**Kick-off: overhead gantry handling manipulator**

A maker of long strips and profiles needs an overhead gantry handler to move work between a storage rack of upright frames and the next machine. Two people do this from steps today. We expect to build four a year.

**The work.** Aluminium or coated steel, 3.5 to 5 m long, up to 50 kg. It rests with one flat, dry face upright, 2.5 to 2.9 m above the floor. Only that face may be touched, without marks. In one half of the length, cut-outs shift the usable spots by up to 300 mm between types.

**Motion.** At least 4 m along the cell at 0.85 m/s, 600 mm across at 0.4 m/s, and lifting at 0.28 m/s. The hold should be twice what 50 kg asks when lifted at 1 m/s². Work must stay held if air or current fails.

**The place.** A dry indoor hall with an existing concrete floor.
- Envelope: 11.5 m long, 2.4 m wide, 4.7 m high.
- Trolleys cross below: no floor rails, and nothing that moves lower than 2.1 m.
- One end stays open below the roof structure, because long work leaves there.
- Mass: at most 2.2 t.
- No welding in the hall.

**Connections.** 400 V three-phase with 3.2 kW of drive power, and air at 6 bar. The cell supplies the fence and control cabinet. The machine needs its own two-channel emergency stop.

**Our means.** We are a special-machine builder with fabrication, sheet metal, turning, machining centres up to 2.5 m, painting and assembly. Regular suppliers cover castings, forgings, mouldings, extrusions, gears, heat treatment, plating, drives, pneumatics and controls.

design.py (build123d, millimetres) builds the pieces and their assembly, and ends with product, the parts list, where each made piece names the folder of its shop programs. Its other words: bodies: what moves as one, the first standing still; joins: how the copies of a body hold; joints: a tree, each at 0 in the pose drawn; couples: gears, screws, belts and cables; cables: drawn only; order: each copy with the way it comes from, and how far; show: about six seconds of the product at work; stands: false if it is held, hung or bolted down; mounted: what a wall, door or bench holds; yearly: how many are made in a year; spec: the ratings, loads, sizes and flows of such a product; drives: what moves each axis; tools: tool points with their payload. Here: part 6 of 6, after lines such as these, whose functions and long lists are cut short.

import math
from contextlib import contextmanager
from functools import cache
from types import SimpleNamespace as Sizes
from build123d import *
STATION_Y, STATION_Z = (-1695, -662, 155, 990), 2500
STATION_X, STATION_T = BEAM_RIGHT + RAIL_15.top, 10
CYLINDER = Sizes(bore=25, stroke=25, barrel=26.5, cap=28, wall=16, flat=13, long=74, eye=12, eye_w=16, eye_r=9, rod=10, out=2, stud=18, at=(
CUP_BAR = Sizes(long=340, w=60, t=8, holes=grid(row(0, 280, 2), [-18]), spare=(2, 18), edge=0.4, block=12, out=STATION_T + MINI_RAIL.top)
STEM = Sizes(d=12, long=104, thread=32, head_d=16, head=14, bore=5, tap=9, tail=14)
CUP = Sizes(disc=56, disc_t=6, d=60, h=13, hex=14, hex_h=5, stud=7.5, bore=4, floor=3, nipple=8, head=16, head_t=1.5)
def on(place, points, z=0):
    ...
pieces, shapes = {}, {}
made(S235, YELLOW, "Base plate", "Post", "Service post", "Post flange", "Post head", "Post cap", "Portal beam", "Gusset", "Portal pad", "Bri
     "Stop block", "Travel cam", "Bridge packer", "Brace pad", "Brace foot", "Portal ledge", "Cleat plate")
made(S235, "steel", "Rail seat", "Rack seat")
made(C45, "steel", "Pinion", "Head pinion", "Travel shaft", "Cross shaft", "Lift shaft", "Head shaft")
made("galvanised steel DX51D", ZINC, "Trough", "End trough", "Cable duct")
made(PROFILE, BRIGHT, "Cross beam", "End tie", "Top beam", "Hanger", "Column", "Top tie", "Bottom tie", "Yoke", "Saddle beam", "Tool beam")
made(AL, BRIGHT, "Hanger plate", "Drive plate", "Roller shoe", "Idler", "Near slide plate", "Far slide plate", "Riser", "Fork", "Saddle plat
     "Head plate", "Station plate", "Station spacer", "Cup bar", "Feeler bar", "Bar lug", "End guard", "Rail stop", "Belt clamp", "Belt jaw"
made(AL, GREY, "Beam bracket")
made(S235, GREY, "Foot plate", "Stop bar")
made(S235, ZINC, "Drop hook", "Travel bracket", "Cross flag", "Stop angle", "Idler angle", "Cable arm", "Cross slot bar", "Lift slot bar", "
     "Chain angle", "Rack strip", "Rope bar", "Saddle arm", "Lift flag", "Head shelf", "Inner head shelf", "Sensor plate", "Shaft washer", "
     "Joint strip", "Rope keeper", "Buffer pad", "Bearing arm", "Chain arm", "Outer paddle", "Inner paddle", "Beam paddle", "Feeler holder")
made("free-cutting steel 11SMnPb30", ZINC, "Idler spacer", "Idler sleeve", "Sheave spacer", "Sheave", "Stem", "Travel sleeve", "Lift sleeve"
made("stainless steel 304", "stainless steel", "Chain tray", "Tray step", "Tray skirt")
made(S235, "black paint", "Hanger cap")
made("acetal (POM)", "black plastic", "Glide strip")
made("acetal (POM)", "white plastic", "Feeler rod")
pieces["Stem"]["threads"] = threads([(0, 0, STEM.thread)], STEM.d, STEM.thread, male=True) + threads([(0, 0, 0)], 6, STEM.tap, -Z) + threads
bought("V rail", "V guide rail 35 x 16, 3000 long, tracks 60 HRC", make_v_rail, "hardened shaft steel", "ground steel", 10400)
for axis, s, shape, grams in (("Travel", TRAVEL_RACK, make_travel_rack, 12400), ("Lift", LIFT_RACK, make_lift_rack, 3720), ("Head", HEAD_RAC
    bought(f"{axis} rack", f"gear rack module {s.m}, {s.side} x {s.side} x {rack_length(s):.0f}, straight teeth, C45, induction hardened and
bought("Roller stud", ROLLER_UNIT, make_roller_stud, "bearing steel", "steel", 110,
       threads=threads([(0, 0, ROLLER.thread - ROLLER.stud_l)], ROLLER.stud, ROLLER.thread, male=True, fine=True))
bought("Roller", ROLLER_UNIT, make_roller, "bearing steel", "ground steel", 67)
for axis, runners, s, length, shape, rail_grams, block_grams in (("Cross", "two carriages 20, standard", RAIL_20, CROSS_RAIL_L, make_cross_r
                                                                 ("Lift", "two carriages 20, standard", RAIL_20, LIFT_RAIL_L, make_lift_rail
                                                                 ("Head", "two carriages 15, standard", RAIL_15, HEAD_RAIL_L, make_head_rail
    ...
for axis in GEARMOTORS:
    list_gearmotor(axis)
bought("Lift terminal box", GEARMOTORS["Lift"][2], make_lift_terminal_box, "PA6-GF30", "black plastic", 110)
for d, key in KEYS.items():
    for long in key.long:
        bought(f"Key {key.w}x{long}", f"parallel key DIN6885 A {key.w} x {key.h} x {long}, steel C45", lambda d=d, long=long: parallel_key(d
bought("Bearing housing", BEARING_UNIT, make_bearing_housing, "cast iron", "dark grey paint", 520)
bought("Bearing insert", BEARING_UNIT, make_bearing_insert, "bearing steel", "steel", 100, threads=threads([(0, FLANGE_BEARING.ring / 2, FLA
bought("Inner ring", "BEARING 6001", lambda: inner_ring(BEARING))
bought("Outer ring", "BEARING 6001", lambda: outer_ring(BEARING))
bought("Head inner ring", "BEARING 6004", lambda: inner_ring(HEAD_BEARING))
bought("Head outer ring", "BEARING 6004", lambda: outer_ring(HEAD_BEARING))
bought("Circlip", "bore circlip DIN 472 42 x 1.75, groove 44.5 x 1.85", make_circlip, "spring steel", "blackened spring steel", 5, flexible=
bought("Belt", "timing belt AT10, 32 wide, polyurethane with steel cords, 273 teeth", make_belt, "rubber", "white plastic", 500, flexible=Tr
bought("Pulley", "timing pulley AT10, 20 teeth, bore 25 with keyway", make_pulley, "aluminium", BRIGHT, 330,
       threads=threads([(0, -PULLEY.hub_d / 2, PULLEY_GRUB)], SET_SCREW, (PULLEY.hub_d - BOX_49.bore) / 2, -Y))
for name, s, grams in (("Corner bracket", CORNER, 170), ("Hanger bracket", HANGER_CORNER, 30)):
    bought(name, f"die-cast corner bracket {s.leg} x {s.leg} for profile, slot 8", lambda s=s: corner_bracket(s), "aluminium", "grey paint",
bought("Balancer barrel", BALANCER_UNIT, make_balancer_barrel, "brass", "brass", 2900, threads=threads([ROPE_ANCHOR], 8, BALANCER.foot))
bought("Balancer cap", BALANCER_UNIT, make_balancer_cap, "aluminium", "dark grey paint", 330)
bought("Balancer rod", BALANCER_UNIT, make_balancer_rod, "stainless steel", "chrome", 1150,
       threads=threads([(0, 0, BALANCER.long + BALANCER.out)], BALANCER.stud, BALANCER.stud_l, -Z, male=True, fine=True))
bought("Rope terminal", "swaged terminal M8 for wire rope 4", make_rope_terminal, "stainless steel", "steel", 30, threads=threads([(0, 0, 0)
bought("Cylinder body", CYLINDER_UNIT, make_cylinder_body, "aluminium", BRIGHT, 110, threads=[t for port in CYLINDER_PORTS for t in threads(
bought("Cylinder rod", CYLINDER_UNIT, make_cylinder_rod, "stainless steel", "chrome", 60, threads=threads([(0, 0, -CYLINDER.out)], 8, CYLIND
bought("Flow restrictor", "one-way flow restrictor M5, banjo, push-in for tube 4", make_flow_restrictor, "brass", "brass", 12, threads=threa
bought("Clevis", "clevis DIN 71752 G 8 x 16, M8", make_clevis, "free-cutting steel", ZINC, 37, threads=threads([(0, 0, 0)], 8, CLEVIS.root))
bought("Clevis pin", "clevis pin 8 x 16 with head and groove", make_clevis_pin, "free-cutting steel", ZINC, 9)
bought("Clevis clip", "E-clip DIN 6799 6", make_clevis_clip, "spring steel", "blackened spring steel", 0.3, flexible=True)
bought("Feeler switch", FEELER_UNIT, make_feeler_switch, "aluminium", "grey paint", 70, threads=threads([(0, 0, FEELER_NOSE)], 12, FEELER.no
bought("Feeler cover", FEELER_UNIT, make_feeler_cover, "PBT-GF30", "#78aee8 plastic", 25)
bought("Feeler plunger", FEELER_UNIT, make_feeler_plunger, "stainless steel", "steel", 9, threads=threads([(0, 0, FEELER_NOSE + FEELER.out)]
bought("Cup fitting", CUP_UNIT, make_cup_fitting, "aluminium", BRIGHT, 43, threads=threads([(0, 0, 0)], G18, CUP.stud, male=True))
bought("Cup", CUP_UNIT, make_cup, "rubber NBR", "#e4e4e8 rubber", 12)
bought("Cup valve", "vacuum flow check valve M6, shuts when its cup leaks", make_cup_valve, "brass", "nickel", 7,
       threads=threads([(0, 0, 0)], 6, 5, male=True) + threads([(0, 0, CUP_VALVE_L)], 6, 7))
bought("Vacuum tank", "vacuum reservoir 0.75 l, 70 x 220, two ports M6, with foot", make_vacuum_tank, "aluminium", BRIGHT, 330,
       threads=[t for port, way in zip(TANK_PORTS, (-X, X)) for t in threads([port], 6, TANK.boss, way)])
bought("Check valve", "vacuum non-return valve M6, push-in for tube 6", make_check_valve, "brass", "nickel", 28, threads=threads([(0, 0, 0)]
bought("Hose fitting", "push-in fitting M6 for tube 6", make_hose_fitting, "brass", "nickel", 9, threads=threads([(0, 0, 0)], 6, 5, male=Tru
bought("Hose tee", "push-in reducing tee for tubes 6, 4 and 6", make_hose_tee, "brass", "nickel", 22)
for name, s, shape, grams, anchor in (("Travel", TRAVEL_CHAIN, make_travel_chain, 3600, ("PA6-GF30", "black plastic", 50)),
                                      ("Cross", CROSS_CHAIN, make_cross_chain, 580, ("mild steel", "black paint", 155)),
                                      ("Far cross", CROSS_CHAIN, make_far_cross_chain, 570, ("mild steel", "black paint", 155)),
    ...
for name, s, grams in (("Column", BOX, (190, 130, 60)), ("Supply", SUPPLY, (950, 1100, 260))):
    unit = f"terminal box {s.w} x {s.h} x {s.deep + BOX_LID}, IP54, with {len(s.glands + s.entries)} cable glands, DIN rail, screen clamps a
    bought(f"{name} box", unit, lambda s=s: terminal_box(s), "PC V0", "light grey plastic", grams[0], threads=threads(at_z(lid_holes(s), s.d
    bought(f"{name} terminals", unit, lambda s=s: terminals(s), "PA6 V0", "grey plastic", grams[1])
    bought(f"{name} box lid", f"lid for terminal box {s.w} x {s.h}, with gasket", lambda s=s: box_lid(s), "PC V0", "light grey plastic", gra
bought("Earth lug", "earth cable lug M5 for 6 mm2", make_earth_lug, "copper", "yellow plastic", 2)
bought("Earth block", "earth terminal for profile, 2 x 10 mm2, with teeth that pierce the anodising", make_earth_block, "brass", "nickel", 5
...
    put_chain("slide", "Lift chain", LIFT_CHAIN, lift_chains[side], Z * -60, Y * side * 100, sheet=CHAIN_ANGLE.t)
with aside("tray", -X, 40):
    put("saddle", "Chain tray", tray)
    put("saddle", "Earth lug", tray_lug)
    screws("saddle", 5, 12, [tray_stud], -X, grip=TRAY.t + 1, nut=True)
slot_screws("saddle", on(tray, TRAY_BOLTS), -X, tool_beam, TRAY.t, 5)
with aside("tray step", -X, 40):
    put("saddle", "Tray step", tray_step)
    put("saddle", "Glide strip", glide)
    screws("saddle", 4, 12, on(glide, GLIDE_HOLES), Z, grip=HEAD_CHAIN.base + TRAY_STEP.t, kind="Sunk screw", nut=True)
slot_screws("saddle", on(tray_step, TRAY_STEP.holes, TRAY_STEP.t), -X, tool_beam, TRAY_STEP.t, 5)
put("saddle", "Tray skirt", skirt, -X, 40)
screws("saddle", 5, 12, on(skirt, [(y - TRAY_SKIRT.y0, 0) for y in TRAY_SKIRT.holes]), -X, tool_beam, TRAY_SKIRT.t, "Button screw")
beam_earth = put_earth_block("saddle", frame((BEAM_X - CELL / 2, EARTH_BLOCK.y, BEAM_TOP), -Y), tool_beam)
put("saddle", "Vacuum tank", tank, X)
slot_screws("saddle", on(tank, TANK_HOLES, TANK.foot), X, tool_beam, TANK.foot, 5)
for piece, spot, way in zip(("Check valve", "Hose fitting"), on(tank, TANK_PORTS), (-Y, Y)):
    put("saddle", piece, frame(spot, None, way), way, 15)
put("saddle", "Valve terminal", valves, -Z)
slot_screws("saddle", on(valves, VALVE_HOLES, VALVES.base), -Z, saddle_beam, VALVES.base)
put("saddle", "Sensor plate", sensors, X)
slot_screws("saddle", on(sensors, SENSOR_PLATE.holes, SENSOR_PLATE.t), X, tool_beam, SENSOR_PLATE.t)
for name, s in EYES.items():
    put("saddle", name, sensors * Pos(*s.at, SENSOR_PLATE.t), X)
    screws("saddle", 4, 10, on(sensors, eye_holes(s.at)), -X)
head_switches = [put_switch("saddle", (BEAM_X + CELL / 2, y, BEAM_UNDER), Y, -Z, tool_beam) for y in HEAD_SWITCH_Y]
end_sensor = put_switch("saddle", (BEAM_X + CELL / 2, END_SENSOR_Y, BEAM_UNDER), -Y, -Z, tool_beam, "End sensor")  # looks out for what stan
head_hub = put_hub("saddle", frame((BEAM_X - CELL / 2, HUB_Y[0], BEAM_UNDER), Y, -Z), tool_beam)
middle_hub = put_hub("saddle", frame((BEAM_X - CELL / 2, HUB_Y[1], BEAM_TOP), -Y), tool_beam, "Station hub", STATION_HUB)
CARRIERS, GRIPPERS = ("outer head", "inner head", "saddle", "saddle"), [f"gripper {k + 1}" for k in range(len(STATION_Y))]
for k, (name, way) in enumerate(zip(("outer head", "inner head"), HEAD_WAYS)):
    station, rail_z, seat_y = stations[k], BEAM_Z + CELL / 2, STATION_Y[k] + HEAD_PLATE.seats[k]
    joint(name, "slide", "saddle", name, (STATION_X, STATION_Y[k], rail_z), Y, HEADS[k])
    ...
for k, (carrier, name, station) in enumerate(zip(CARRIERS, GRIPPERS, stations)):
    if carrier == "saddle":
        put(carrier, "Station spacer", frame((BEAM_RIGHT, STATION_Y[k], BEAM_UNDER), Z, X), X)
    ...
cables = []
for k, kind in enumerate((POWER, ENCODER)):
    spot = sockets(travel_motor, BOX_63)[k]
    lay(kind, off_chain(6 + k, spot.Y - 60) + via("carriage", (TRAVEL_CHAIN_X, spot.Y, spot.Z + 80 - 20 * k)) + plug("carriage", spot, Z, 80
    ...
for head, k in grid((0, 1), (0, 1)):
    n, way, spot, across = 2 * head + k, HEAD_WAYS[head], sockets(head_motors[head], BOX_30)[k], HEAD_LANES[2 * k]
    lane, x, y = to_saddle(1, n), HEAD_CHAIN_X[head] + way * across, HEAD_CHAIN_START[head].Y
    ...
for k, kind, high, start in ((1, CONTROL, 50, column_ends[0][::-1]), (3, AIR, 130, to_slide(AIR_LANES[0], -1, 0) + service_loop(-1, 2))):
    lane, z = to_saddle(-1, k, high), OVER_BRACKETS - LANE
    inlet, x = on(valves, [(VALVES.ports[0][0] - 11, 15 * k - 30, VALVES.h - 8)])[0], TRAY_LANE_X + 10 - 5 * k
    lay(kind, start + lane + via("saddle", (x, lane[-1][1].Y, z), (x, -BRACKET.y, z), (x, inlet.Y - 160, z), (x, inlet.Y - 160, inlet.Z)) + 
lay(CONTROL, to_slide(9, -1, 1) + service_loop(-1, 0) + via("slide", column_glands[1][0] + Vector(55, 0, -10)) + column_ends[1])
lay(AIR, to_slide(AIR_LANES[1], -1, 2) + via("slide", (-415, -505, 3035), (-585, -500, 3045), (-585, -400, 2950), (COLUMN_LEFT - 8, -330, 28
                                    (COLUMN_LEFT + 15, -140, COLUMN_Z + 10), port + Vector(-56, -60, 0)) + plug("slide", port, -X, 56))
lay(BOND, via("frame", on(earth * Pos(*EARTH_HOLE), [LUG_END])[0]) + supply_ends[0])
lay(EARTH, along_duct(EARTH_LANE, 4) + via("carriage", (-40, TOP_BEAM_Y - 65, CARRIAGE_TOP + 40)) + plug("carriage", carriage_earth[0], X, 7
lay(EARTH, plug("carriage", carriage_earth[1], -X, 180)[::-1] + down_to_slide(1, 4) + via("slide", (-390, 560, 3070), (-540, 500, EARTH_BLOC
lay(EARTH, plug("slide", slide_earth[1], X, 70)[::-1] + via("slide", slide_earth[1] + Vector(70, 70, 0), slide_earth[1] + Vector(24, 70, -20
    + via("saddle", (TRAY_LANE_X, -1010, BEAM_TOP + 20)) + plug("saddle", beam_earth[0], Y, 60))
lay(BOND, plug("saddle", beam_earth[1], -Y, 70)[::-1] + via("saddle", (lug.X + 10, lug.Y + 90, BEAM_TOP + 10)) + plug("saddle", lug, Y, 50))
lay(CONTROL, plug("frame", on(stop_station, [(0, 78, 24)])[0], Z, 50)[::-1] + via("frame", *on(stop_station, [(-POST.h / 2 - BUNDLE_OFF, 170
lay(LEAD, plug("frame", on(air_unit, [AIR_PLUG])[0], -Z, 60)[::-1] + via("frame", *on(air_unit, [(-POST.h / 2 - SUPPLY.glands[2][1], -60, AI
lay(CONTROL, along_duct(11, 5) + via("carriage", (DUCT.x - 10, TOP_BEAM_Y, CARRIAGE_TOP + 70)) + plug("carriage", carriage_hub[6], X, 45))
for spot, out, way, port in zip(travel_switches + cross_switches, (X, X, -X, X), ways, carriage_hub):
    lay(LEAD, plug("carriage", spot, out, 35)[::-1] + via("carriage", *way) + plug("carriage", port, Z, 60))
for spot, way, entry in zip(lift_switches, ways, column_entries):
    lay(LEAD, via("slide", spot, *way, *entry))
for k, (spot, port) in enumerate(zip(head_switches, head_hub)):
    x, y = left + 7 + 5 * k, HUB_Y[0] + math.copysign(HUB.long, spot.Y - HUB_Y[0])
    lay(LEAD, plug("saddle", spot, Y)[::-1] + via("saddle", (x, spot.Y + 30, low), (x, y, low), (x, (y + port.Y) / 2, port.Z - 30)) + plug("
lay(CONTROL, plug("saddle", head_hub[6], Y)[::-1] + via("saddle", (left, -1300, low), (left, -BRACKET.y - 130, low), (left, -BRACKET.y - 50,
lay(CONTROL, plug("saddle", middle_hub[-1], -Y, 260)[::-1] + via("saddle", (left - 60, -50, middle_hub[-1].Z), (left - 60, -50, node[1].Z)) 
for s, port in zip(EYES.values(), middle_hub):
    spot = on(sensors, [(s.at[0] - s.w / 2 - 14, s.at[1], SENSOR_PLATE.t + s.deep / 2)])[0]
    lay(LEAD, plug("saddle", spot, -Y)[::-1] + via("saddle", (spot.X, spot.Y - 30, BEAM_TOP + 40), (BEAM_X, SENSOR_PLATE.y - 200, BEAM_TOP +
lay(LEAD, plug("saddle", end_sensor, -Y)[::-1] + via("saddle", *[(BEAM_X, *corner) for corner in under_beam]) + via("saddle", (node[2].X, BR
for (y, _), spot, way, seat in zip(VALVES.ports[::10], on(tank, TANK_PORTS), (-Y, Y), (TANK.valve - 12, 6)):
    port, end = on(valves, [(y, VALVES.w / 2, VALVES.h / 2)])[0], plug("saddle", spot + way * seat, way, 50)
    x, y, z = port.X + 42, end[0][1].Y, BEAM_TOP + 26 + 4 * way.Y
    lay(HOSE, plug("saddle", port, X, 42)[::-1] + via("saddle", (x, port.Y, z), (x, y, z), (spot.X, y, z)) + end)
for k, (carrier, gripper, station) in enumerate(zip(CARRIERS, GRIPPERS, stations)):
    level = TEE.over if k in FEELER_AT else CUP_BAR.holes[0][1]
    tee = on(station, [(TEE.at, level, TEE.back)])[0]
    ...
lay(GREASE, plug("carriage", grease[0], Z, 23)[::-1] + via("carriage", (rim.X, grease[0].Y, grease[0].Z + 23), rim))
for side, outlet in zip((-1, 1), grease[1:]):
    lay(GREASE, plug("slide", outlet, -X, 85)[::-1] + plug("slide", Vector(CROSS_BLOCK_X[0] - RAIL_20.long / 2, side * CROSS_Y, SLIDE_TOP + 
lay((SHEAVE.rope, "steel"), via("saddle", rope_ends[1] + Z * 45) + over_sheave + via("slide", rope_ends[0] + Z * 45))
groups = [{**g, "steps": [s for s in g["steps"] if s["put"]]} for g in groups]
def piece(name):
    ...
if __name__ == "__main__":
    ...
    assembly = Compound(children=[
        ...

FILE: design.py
        *[place * piece("Brace pad") for place in places["Brace pad"]],  # Brace pad
        *[place * piece("Brace foot") for place in places["Brace foot"]],  # Brace foot
        *[place * piece("Portal ledge") for place in places["Portal ledge"]],  # Portal ledge
        *[place * piece("Cleat plate") for place in places["Cleat plate"]],  # Cleat plate
        *[place * piece("Rail seat") for place in places["Rail seat"]],  # Rail seat
        *[place * piece("Rack seat") for place in places["Rack seat"]],  # Rack seat
        *[place * piece("Pinion") for place in places["Pinion"]],  # Pinion
        *[place * piece("Head pinion") for place in places["Head pinion"]],  # Head pinion
        *[place * piece("Travel shaft") for place in places["Travel shaft"]],  # Travel shaft
        *[place * piece("Cross shaft") for place in places["Cross shaft"]],  # Cross shaft
        *[place * piece("Lift shaft") for place in places["Lift shaft"]],  # Lift shaft
        *[place * piece("Head shaft") for place in places["Head shaft"]],  # Head shaft
        *[place * piece("Trough") for place in places["Trough"]],  # Trough
        *[place * piece("End trough") for place in places["End trough"]],  # End trough
        *[place * piece("Cable duct") for place in places["Cable duct"]],  # Cable duct
        *[place * piece("Cross beam") for place in places["Cross beam"]],  # Cross beam
        *[place * piece("End tie") for place in places["End tie"]],  # End tie
        *[place * piece("Top beam") for place in places["Top beam"]],  # Top beam
        *[place * piece("Hanger") for place in places["Hanger"]],  # Hanger
        *[place * piece("Column") for place in places["Column"]],  # Column
        *[place * piece("Top tie") for place in places["Top tie"]],  # Top tie
        *[place * piece("Bottom tie") for place in places["Bottom tie"]],  # Bottom tie
        *[place * piece("Yoke") for place in places["Yoke"]],  # Yoke
        *[place * piece("Saddle beam") for place in places["Saddle beam"]],  # Saddle beam
        *[place * piece("Tool beam") for place in places["Tool beam"]],  # Tool beam
        *[place * piece("Hanger plate") for place in places["Hanger plate"]],  # Hanger plate
        *[place * piece("Drive plate") for place in places["Drive plate"]],  # Drive plate
        *[place * piece("Roller shoe") for place in places["Roller shoe"]],  # Roller shoe
        *[place * piece("Idler") for place in places["Idler"]],  # Idler
        *[place * piece("Near slide plate") for place in places["Near slide plate"]],  # Near slide plate
        *[place * piece("Far slide plate") for place in places["Far slide plate"]],  # Far slide plate
        *[place * piece("Riser") for place in places["Riser"]],  # Riser
        *[place * piece("Fork") for place in places["Fork"]],  # Fork
        *[place * piece("Saddle plate") for place in places["Saddle plate"]],  # Saddle plate
        *[place * piece("Saddle cheek") for place in places["Saddle cheek"]],  # Saddle cheek
        *[place * piece("Head plate") for place in places["Head plate"]],  # Head plate
        *[place * piece("Station plate") for place in places["Station plate"]],  # Station plate
        *[place * piece("Station spacer") for place in places["Station spacer"]],  # Station spacer
        *[place * piece("Cup bar") for place in places["Cup bar"]],  # Cup bar
        *[place * piece("Feeler bar") for place in places["Feeler bar"]],  # Feeler bar
        *[place * piece("Bar lug") for place in places["Bar lug"]],  # Bar lug
        *[place * piece("End guard") for place in places["End guard"]],  # End guard
        *[place * piece("Rail stop") for place in places["Rail stop"]],  # Rail stop
        *[place * piece("Belt clamp") for place in places["Belt clamp"]],  # Belt clamp
        *[place * piece("Belt jaw") for place in places["Belt jaw"]],  # Belt jaw
        *[place * piece("Cross bracket") for place in places["Cross bracket"]],  # Cross bracket
        *[place * piece("Flag spacer") for place in places["Flag spacer"]],  # Flag spacer
        *[place * piece("Head quill") for place in places["Head quill"]],  # Head quill
        *[place * piece("Beam bracket") for place in places["Beam bracket"]],  # Beam bracket
        *[place * piece("Foot plate") for place in places["Foot plate"]],  # Foot plate
        *[place * piece("Stop bar") for place in places["Stop bar"]],  # Stop bar
        *[place * piece("Drop hook") for place in places["Drop hook"]],  # Drop hook
        *[place * piece("Travel bracket") for place in places["Travel bracket"]],  # Travel bracket
        *[place * piece("Cross flag") for place in places["Cross flag"]],  # Cross flag
        *[place * piece("Stop angle") for place in places["Stop angle"]],  # Stop angle
        *[place * piece("Idler angle") for place in places["Idler angle"]],  # Idler angle
        *[place * piece("Cable arm") for place in places["Cable arm"]],  # Cable arm
        *[place * piece("Cross slot bar") for place in places["Cross slot bar"]],  # Cross slot bar
        *[place * piece("Lift slot bar") for place in places["Lift slot bar"]],  # Lift slot bar
        *[place * piece("Head slot bar") for place in places["Head slot bar"]],  # Head slot bar
        *[place * piece("Slide rib") for place in places["Slide rib"]],  # Slide rib
        *[place * piece("Chain shelf") for place in places["Chain shelf"]],  # Chain shelf
        *[place * piece("Chain angle") for place in places["Chain angle"]],  # Chain angle
        *[place * piece("Rack strip") for place in places["Rack strip"]],  # Rack strip
        *[place * piece("Rope bar") for place in places["Rope bar"]],  # Rope bar
        *[place * piece("Saddle arm") for place in places["Saddle arm"]],  # Saddle arm
        *[place * piece("Lift flag") for place in places["Lift flag"]],  # Lift flag
        *[place * piece("Head shelf") for place in places["Head shelf"]],  # Head shelf
        *[place * piece("Inner head shelf") for place in places["Inner head shelf"]],  # Inner head shelf
        *[place * piece("Sensor plate") for place in places["Sensor plate"]],  # Sensor plate
        *[place * piece("Shaft washer") for place in places["Shaft washer"]],  # Shaft washer
        *[place * piece("Head shaft washer") for place in places["Head shaft washer"]],  # Head shaft washer
        *[place * piece("Joint strip") for place in places["Joint strip"]],  # Joint strip
        *[place * piece("Rope keeper") for place in places["Rope keeper"]],  # Rope keeper
        *[place * piece("Buffer pad") for place in places["Buffer pad"]],  # Buffer pad
        *[place * piece("Bearing arm") for place in places["Bearing arm"]],  # Bearing arm
        *[place * piece("Chain arm") for place in places["Chain arm"]],  # Chain arm
        *[place * piece("Outer paddle") for place in places["Outer paddle"]],  # Outer paddle
        *[place * piece("Inner paddle") for place in places["Inner paddle"]],  # Inner paddle
        *[place * piece("Beam paddle") for place in places["Beam paddle"]],  # Beam paddle
        *[place * piece("Feeler holder") for place in places["Feeler holder"]],  # Feeler holder
        *[place * piece("Idler spacer") for place in places["Idler spacer"]],  # Idler spacer
        *[place * piece("Idler sleeve") for place in places["Idler sleeve"]],  # Idler sleeve
        *[place * piece("Sheave spacer") for place in places["Sheave spacer"]],  # Sheave spacer
        *[place * piece("Sheave") for place in places["Sheave"]],  # Sheave
        *[place * piece("Stem") for place in places["Stem"]],  # Stem
        *[place * piece("Travel sleeve") for place in places["Travel sleeve"]],  # Travel sleeve
        *[place * piece("Lift sleeve") for place in places["Lift sleeve"]],  # Lift sleeve
        *[place * piece("Paddle spacer") for place in places["Paddle spacer"]],  # Paddle spacer
        *[place * piece("Chain tray") for place in places["Chain tray"]],  # Chain tray
        *[place * piece("Tray step") for place in places["Tray step"]],  # Tray step
        *[place * piece("Tray skirt") for place in places["Tray skirt"]],  # Tray skirt
        *[place * piece("Hanger cap") for place in places["Hanger cap"]],  # Hanger cap
        *[place * piece("Glide strip") for place in places["Glide strip"]],  # Glide strip
        *[place * piece("Feeler rod") for place in places["Feeler rod"]],  # Feeler rod
        *[place * piece("V rail") for place in places["V rail"]],  # V rail
        *[place * piece("Travel rack") for place in places["Travel rack"]],  # Travel rack
        *[place * piece("Lift rack") for place in places["Lift rack"]],  # Lift rack
        *[place * piece("Head rack") for place in places["Head rack"]],  # Head rack
        *[place * piece("Roller stud") for place in places["Roller stud"]],  # Roller stud
        *[place * piece("Roller") for place in places["Roller"]],  # Roller
        *[place * piece("Cross rail") for place in places["Cross rail"]],  # Cross rail
        *[place * piece("Cross block") for place in places["Cross block"]],  # Cross block
        *[place * piece("Lift rail") for place in places["Lift rail"]],  # Lift rail
        *[place * piece("Lift block") for place in places["Lift block"]],  # Lift block
        *[place * piece("Head rail") for place in places["Head rail"]],  # Head rail
        *[place * piece("Head block") for place in places["Head block"]],  # Head block
        *[place * piece("Station rail") for place in places["Station rail"]],  # Station rail
        *[place * piece("Station block") for place in places["Station block"]],  # Station block
        *[place * piece("Travel gear case") for place in places["Travel gear case"]],  # Travel gear case
        *[place * piece("Travel worm wheel") for place in places["Travel worm wheel"]],  # Travel worm wheel
        *[place * piece("Travel motor frame") for place in places["Travel motor frame"]],  # Travel motor frame
        *[place * piece("Travel stator") for place in places["Travel stator"]],  # Travel stator
        *[place * piece("Travel rotor") for place in places["Travel rotor"]],  # Travel rotor
        *[place * piece("Travel brake") for place in places["Travel brake"]],  # Travel brake
        *[place * piece("Travel cowl") for place in places["Travel cowl"]],  # Travel cowl
        *[place * piece("Travel encoder") for place in places["Travel encoder"]],  # Travel encoder
        *[place * piece("Travel wheel bearing") for place in places["Travel wheel bearing"]],  # Travel wheel bearing
        *[place * piece("Travel lip seal") for place in places["Travel lip seal"]],  # Travel lip seal
        *[place * piece("Travel worm bearing") for place in places["Travel worm bearing"]],  # Travel worm bearing
        *[place * piece("Cross gear case") for place in places["Cross gear case"]],  # Cross gear case
        *[place * piece("Cross worm wheel") for place in places["Cross worm wheel"]],  # Cross worm wheel
        *[place * piece("Cross motor frame") for place in places["Cross motor frame"]],  # Cross motor frame
        *[place * piece("Cross stator") for place in places["Cross stator"]],  # Cross stator
        *[place * piece("Cross rotor") for place in places["Cross rotor"]],  # Cross rotor
        *[place * piece("Cross brake") for place in places["Cross brake"]],  # Cross brake
        *[place * piece("Cross cowl") for place in places["Cross cowl"]],  # Cross cowl
        *[place * piece("Cross encoder") for place in places["Cross encoder"]],  # Cross encoder
        *[place * piece("Cross wheel bearing") for place in places["Cross wheel bearing"]],  # Cross wheel bearing
        *[place * piece("Cross lip seal") for place in places["Cross lip seal"]],  # Cross lip seal
        *[place * piece("Cross worm bearing") for place in places["Cross worm bearing"]],  # Cross worm bearing
        *[place * piece("Lift gear case") for place in places["Lift gear case"]],  # Lift gear case
        *[place * piece("Lift worm wheel") for place in places["Lift worm wheel"]],  # Lift worm wheel
        *[place * piece("Lift motor frame") for place in places["Lift motor frame"]],  # Lift motor frame
        *[place * piece("Lift stator") for place in places["Lift stator"]],  # Lift stator
        *[place * piece("Lift rotor") for place in places["Lift rotor"]],  # Lift rotor
        *[place * piece("Lift brake") for place in places["Lift brake"]],  # Lift brake
        *[place * piece("Lift cowl") for place in places["Lift cowl"]],  # Lift cowl
        *[place * piece("Lift encoder") for place in places["Lift encoder"]],  # Lift encoder
        *[place * piece("Lift wheel bearing") for place in places["Lift wheel bearing"]],  # Lift wheel bearing
        *[place * piece("Lift lip seal") for place in places["Lift lip seal"]],  # Lift lip seal
        *[place * piece("Lift worm bearing") for place in places["Lift worm bearing"]],  # Lift worm bearing
        *[place * piece("Head gear case") for place in places["Head gear case"]],  # Head gear case
        *[place * piece("Head worm wheel") for place in places["Head worm wheel"]],  # Head worm wheel
        *[place * piece("Head motor frame") for place in places["Head motor frame"]],  # Head motor frame
        *[place * piece("Head stator") for place in places["Head stator"]],  # Head stator
        *[place * piece("Head rotor") for place in places["Head rotor"]],  # Head rotor
        *[place * piece("Head brake") for place in places["Head brake"]],  # Head brake
        *[place * piece("Head cowl") for place in places["Head cowl"]],  # Head cowl
        *[place * piece("Head encoder") for place in places["Head encoder"]],  # Head encoder
        *[place * piece("Head wheel bearing") for place in places["Head wheel bearing"]],  # Head wheel bearing
        *[place * piece("Head lip seal") for place in places["Head lip seal"]],  # Head lip seal
        *[place * piece("Head worm bearing") for place in places["Head worm bearing"]],  # Head worm bearing
        *[place * piece("Lift terminal box") for place in places["Lift terminal box"]],  # Lift terminal box
        *[place * piece("Key 8x63") for place in places["Key 8x63"]],  # Key 8x63
        *[place * piece("Key 8x40") for place in places["Key 8x40"]],  # Key 8x40
        *[place * piece("Key 5x40") for place in places["Key 5x40"]],  # Key 5x40
        *[place * piece("Key 5x20") for place in places["Key 5x20"]],  # Key 5x20
        *[place * piece("Bearing housing") for place in places["Bearing housing"]],  # Bearing housing
        *[place * piece("Bearing insert") for place in places["Bearing insert"]],  # Bearing insert
        *[place * piece("Inner ring") for place in places["Inner ring"]],  # Inner ring
        *[place * piece("Outer ring") for place in places["Outer ring"]],  # Outer ring
        *[place * piece("Head inner ring") for place in places["Head inner ring"]],  # Head inner ring
        *[place * piece("Head outer ring") for place in places["Head outer ring"]],  # Head outer ring
        *[place * piece("Circlip") for place in places["Circlip"]],  # Circlip
        *[place * piece("Belt") for place in places["Belt"]],  # Belt
        *[place * piece("Pulley") for place in places["Pulley"]],  # Pulley
        *[place * piece("Corner bracket") for place in places["Corner bracket"]],  # Corner bracket
        *[place * piece("Hanger bracket") for place in places["Hanger bracket"]],  # Hanger bracket
        *[place * piece("Balancer barrel") for place in places["Balancer barrel"]],  # Balancer barrel
        *[place * piece("Balancer cap") for place in places["Balancer cap"]],  # Balancer cap
        *[place * piece("Balancer rod") for place in places["Balancer rod"]],  # Balancer rod
        *[place * piece("Rope terminal") for place in places["Rope terminal"]],  # Rope terminal
        *[place * piece("Cylinder body") for place in places["Cylinder body"]],  # Cylinder body
        *[place * piece("Cylinder rod") for place in places["Cylinder rod"]],  # Cylinder rod
        *[place * piece("Flow restrictor") for place in places["Flow restrictor"]],  # Flow restrictor
        *[place * piece("Clevis") for place in places["Clevis"]],  # Clevis
        *[place * piece("Clevis pin") for place in places["Clevis pin"]],  # Clevis pin
        *[place * piece("Clevis clip") for place in places["Clevis clip"]],  # Clevis clip
        *[place * piece("Feeler switch") for place in places["Feeler switch"]],  # Feeler switch
        *[place * piece("Feeler cover") for place in places["Feeler cover"]],  # Feeler cover
        *[place * piece("Feeler plunger") for place in places["Feeler plunger"]],  # Feeler plunger
        *[place * piece("Cup fitting") for place in places["Cup fitting"]],  # Cup fitting
        *[place * piece("Cup") for place in places["Cup"]],  # Cup
        *[place * piece("Cup valve") for place in places["Cup valve"]],  # Cup valve
        *[place * piece("Vacuum tank") for place in places["Vacuum tank"]],  # Vacuum tank
        *[place * piece("Check valve") for place in places["Check valve"]],  # Check valve
        *[place * piece("Hose fitting") for place in places["Hose fitting"]],  # Hose fitting
        *[place * piece("Hose tee") for place in places["Hose tee"]],  # Hose tee
        *[place * piece("Travel chain") for place in places["Travel chain"]],  # Travel chain
        *[place * piece("Travel chain anchor") for place in places["Travel chain anchor"]],  # Travel chain anchor
        *[place * piece("Cross chain") for place in places["Cross chain"]],  # Cross chain
        *[place * piece("Cross chain anchor") for place in places["Cross chain anchor"]],  # Cross chain anchor
        *[place * piece("Far cross chain") for place in places["Far cross chain"]],  # Far cross chain
        *[place * piece("Far cross chain anchor") for place in places["Far cross chain anchor"]],  # Far cross chain anchor
        *[place * piece("Lift chain") for place in places["Lift chain"]],  # Lift chain
        *[place * piece("Lift chain anchor") for place in places["Lift chain anchor"]],  # Lift chain anchor
        *[place * piece("Outer head chain") for place in places["Outer head chain"]],  # Outer head chain
        *[place * piece("Outer head chain anchor") for place in places["Outer head chain anchor"]],  # Outer head chain anchor
        *[place * piece("Inner head chain") for place in places["Inner head chain"]],  # Inner head chain
        *[place * piece("Inner head chain anchor") for place in places["Inner head chain anchor"]],  # Inner head chain anchor
        *[place * piece("Column box") for place in places["Column box"]],  # Column box
        *[place * piece("Column terminals") for place in places["Column terminals"]],  # Column terminals

        *[place * piece("Column box lid") for place in places["Column box lid"]],  # Column box lid
        *[place * piece("Supply box") for place in places["Supply box"]],  # Supply box
        *[place * piece("Supply terminals") for place in places["Supply terminals"]],  # Supply terminals
        *[place * piece("Supply box lid") for place in places["Supply box lid"]],  # Supply box lid
        *[place * piece("Earth lug") for place in places["Earth lug"]],  # Earth lug
        *[place * piece("Earth block") for place in places["Earth block"]],  # Earth block
        *[place * piece("Cable cleat") for place in places["Cable cleat"]],  # Cable cleat
        *[place * piece("Limit switch") for place in places["Limit switch"]],  # Limit switch
        *[place * piece("End sensor") for place in places["End sensor"]],  # End sensor
        *[place * piece("Sensor hub") for place in places["Sensor hub"]],  # Sensor hub
        *[place * piece("Station hub") for place in places["Station hub"]],  # Station hub
        *[place * piece("Part sensor") for place in places["Part sensor"]],  # Part sensor
        *[place * piece("Distance sensor") for place in places["Distance sensor"]],  # Distance sensor
        *[place * piece("Valve terminal") for place in places["Valve terminal"]],  # Valve terminal
        *[place * piece("Air unit") for place in places["Air unit"]],  # Air unit
        *[place * piece("Stop box") for place in places["Stop box"]],  # Stop box
        *[place * piece("Stop button") for place in places["Stop button"]],  # Stop button
        *[place * piece("Lubricator") for place in places["Lubricator"]],  # Lubricator
        *[place * piece("Buffer") for place in places["Buffer"]],  # Buffer
        *[place * piece("Buffer stud") for place in places["Buffer stud"]],  # Buffer stud
        *[place * piece("Head buffer") for place in places["Head buffer"]],  # Head buffer
        *[place * piece("Head buffer stud") for place in places["Head buffer stud"]],  # Head buffer stud
        *[place * piece("Travel buffer") for place in places["Travel buffer"]],  # Travel buffer
        *[place * piece("Travel buffer rod") for place in places["Travel buffer rod"]],  # Travel buffer rod
        *[place * piece("Travel buffer nut") for place in places["Travel buffer nut"]],  # Travel buffer nut
        *[place * piece("Floor anchor") for place in places["Floor anchor"]],  # Floor anchor
        *[place * piece("Washer M8") for place in places["Washer M8"]],  # Washer M8
        *[place * piece("Washer M16") for place in places["Washer M16"]],  # Washer M16
        *[place * piece("Nut M4") for place in places["Nut M4"]],  # Nut M4
        *[place * piece("Nut M5") for place in places["Nut M5"]],  # Nut M5
        *[place * piece("Nut M6") for place in places["Nut M6"]],  # Nut M6
        *[place * piece("Nut M8") for place in places["Nut M8"]],  # Nut M8
        *[place * piece("Nut M10") for place in places["Nut M10"]],  # Nut M10
        *[place * piece("Nut M12") for place in places["Nut M12"]],  # Nut M12
        *[place * piece("Nut M16") for place in places["Nut M16"]],  # Nut M16
        *[place * piece("Thin nut M8") for place in places["Thin nut M8"]],  # Thin nut M8
        *[place * piece("Thin nut M12") for place in places["Thin nut M12"]],  # Thin nut M12
        *[place * piece("Fine nut M12") for place in places["Fine nut M12"]],  # Fine nut M12
        *[place * piece("Fine nut M16") for place in places["Fine nut M16"]],  # Fine nut M16
        *[place * piece("Slot nut M5") for place in places["Slot nut M5"]],  # Slot nut M5
        *[place * piece("Slot nut M6") for place in places["Slot nut M6"]],  # Slot nut M6
        *[place * piece("Slot nut M8") for place in places["Slot nut M8"]],  # Slot nut M8
        *[place * piece("Slot rail M8") for place in places["Slot rail M8"]],  # Slot rail M8
        *[place * piece("Bolt M16x60") for place in places["Bolt M16x60"]],  # Bolt M16x60
        *[place * piece("Bolt M16x50") for place in places["Bolt M16x50"]],  # Bolt M16x50
        *[place * piece("Screw M8x12") for place in places["Screw M8x12"]],  # Screw M8x12
        *[place * piece("Bolt M16x40") for place in places["Bolt M16x40"]],  # Bolt M16x40
        *[place * piece("Bolt M16x30") for place in places["Bolt M16x30"]],  # Bolt M16x30
        *[place * piece("Screw M6x20") for place in places["Screw M6x20"]],  # Screw M6x20
        *[place * piece("Screw M8x30") for place in places["Screw M8x30"]],  # Screw M8x30
        *[place * piece("Screw M6x10") for place in places["Screw M6x10"]],  # Screw M6x10
        *[place * piece("Screw M5x12") for place in places["Screw M5x12"]],  # Screw M5x12
        *[place * piece("Screw M5x10") for place in places["Screw M5x10"]],  # Screw M5x10
        *[place * piece("Screw M4x16") for place in places["Screw M4x16"]],  # Screw M4x16
        *[place * piece("Screw M5x8") for place in places["Screw M5x8"]],  # Screw M5x8
        *[place * piece("Screw M5x50") for place in places["Screw M5x50"]],  # Screw M5x50
        *[place * piece("Screw M8x22") for place in places["Screw M8x22"]],  # Screw M8x22
        *[place * piece("Screw M8x25") for place in places["Screw M8x25"]],  # Screw M8x25
        *[place * piece("Screw M8x16") for place in places["Screw M8x16"]],  # Screw M8x16
        *[place * piece("Button screw M8x25") for place in places["Button screw M8x25"]],  # Button screw M8x25
        *[place * piece("Button screw M8x20") for place in places["Button screw M8x20"]],  # Button screw M8x20
        *[place * piece("Screw M5x16") for place in places["Screw M5x16"]],  # Screw M5x16
        *[place * piece("Screw M8x14") for place in places["Screw M8x14"]],  # Screw M8x14
        *[place * piece("Screw M5x20") for place in places["Screw M5x20"]],  # Screw M5x20
        *[place * piece("Screw M5x18") for place in places["Screw M5x18"]],  # Screw M5x18
        *[place * piece("Screw M8x18") for place in places["Screw M8x18"]],  # Screw M8x18
        *[place * piece("Screw M8x55") for place in places["Screw M8x55"]],  # Screw M8x55
        *[place * piece("Screw M8x20") for place in places["Screw M8x20"]],  # Screw M8x20
        *[place * piece("Screw M10x40") for place in places["Screw M10x40"]],  # Screw M10x40
        *[place * piece("Set screw M6x6") for place in places["Set screw M6x6"]],  # Set screw M6x6
        *[place * piece("Button screw M5x16") for place in places["Button screw M5x16"]],  # Button screw M5x16
        *[place * piece("Screw M8x50") for place in places["Screw M8x50"]],  # Screw M8x50
        *[place * piece("Bolt M8x40") for place in places["Bolt M8x40"]],  # Bolt M8x40
        *[place * piece("Set screw M6x8") for place in places["Set screw M6x8"]],  # Set screw M6x8
        *[place * piece("Screw M12x80") for place in places["Screw M12x80"]],  # Screw M12x80
        *[place * piece("Screw M6x14") for place in places["Screw M6x14"]],  # Screw M6x14
        *[place * piece("Screw M8x35") for place in places["Screw M8x35"]],  # Screw M8x35
        *[place * piece("Screw M8x90") for place in places["Screw M8x90"]],  # Screw M8x90
        *[place * piece("Button screw M8x60") for place in places["Button screw M8x60"]],  # Button screw M8x60
        *[place * piece("Screw M8x45") for place in places["Screw M8x45"]],  # Screw M8x45
        *[place * piece("Sunk screw M8x40") for place in places["Sunk screw M8x40"]],  # Sunk screw M8x40
        *[place * piece("Screw M5x14") for place in places["Screw M5x14"]],  # Screw M5x14
        *[place * piece("Screw M12x60") for place in places["Screw M12x60"]],  # Screw M12x60
        *[place * piece("Button screw M5x12") for place in places["Button screw M5x12"]],  # Button screw M5x12
        *[place * piece("Sunk screw M5x16") for place in places["Sunk screw M5x16"]],  # Sunk screw M5x16
        *[place * piece("Sunk screw M8x25") for place in places["Sunk screw M8x25"]],  # Sunk screw M8x25
        *[place * piece("Screw M10x35") for place in places["Screw M10x35"]],  # Screw M10x35
        *[place * piece("Screw M6x16") for place in places["Screw M6x16"]],  # Screw M6x16
        *[place * piece("Screw M8x40") for place in places["Screw M8x40"]],  # Screw M8x40
        *[place * piece("Sunk screw M4x12") for place in places["Sunk screw M4x12"]],  # Sunk screw M4x12
        *[place * piece("Screw M4x10") for place in places["Screw M4x10"]],  # Screw M4x10
        *[place * piece("Screw M4x20") for place in places["Screw M4x20"]],  # Screw M4x20
        *[place * piece("Screw M8x65") for place in places["Screw M8x65"]],  # Screw M8x65
        *[place * piece("Screw M5x30") for place in places["Screw M5x30"]],  # Screw M5x30
        *[place * piece("Screw M3x12") for place in places["Screw M3x12"]],  # Screw M3x12
        *[place * piece("Screw M4x12") for place in places["Screw M4x12"]],  # Screw M4x12
    ])

first_stem = on(places["Stem"][0], [(0, 0, STEM.long + CUP.hex_h), (0, 0, -3)])
product = {
    "name": "Overhead gantry handling manipulator",
    "yearly": 4,
    "pieces": {name: pieces[name] for name in places},
    "bodies": bodies,
    "joins": joins,
    "joints": joints,
    "couples": couples,
    "drives": drives,
    "tools": [{"on": "Tool beam-1", "at": [STATION_X + CUP_BAR.out - STEM.tail + STEM.long + CUP.hex_h + CUP.h, sum(STATION_Y) / len(STATION_Y), STATION_Z + CUP_BAR.holes[0][1]], "payload_kg": 50}],

    # The floor cabinet (isolator, fuses for 400 V and 24 V, controller, five vector drives, safety relay) is left out; its cables plug into the supply box.
    # 400 V 3~ 16 A and earth, cabinet: drives of 6.5 A peak for travel, 3.5 A for cross, 5 A for lift, 1.3 A for each head; one grey, screened TPE chain cable 7G0.75, for bends of five diameters, to each motor.
    # Earth: the frame by its own lug and 6 mm2 lead; carriage, slide and tool beam by a 10 mm2 lead through the chains, the tray by a lug and lead from there; each motor by its earth core.
    # 24 V DC 10 A, cabinet: five brakes, 0.5 to 1.3 A, each from its drive's brake output by two cores of the grey cable; five encoders, 0.1 A, by the screened blue cables to the drives' inputs;
    #   travel and cross switches by the carriage's hub and its trunk to the controller's inputs; lift switches by the column's box and the control cable;
    #   valves and ejectors (0.5 A), head, piston and feeler switches and the three sensors by the beam's two hubs and the valve terminal's fieldbus node on the same control cable;
    #   both pressure switches by their lead and the supply box to the controller, which sounds a warning and bars lifting when either pressure or the vacuum falls.
    # Stop button: two NC channels to the safety relay, which stops the drives, takes their torque off and drops the brakes. The fans sit on the motor shafts.
    # Locks for the fence's gates and the trolleys' crossing come loose and are wired to the cabinet: current releases them, and so does a handle inside.
    # Air 6 bar, air unit with soft start: one 8 mm hose to the valve terminal, and one from a relieving regulator of its own to the balancer.
    "cables": cables,
    "order": groups + steps[0],
    "show": [{"move": {"outer head": -200, "inner head": -150, **dict.fromkeys(GRIPPERS, CYLINDER.stroke)}, "seconds": 1},
             {"move": {"cross": 400}, "seconds": 1},
             {"move": dict.fromkeys(GRIPPERS, 0), "seconds": 0.4},
             {"move": {"lift": 300, "cross": 0}, "seconds": 1.2},
             {"move": {"travel": 2400}, "seconds": 2.6},
             {"move": {"lift": 0, "cross": 350}, "seconds": 1.2},
             {"move": dict.fromkeys(GRIPPERS, CYLINDER.stroke), "seconds": 0.4}],
    "stands": False,  # anchored to the floor; all that moves is over 2.3 m up and inside the cell's interlocked fence, which is left out
    "mounted": [name for name in bodies["frame"] if name.startswith(("Base plate", "Floor anchor"))],
    "spec": {"grams": 2000000,
             "volts": 400, "watts": 3200,
             "flows": [{"of": "air", "bar": 0.8, "in": list(first_stem[0]), "out": list(first_stem[1]), "bore": 3}]},  # 0.8 bar under the air outside, from a cup to its hose; one stem of eight
}
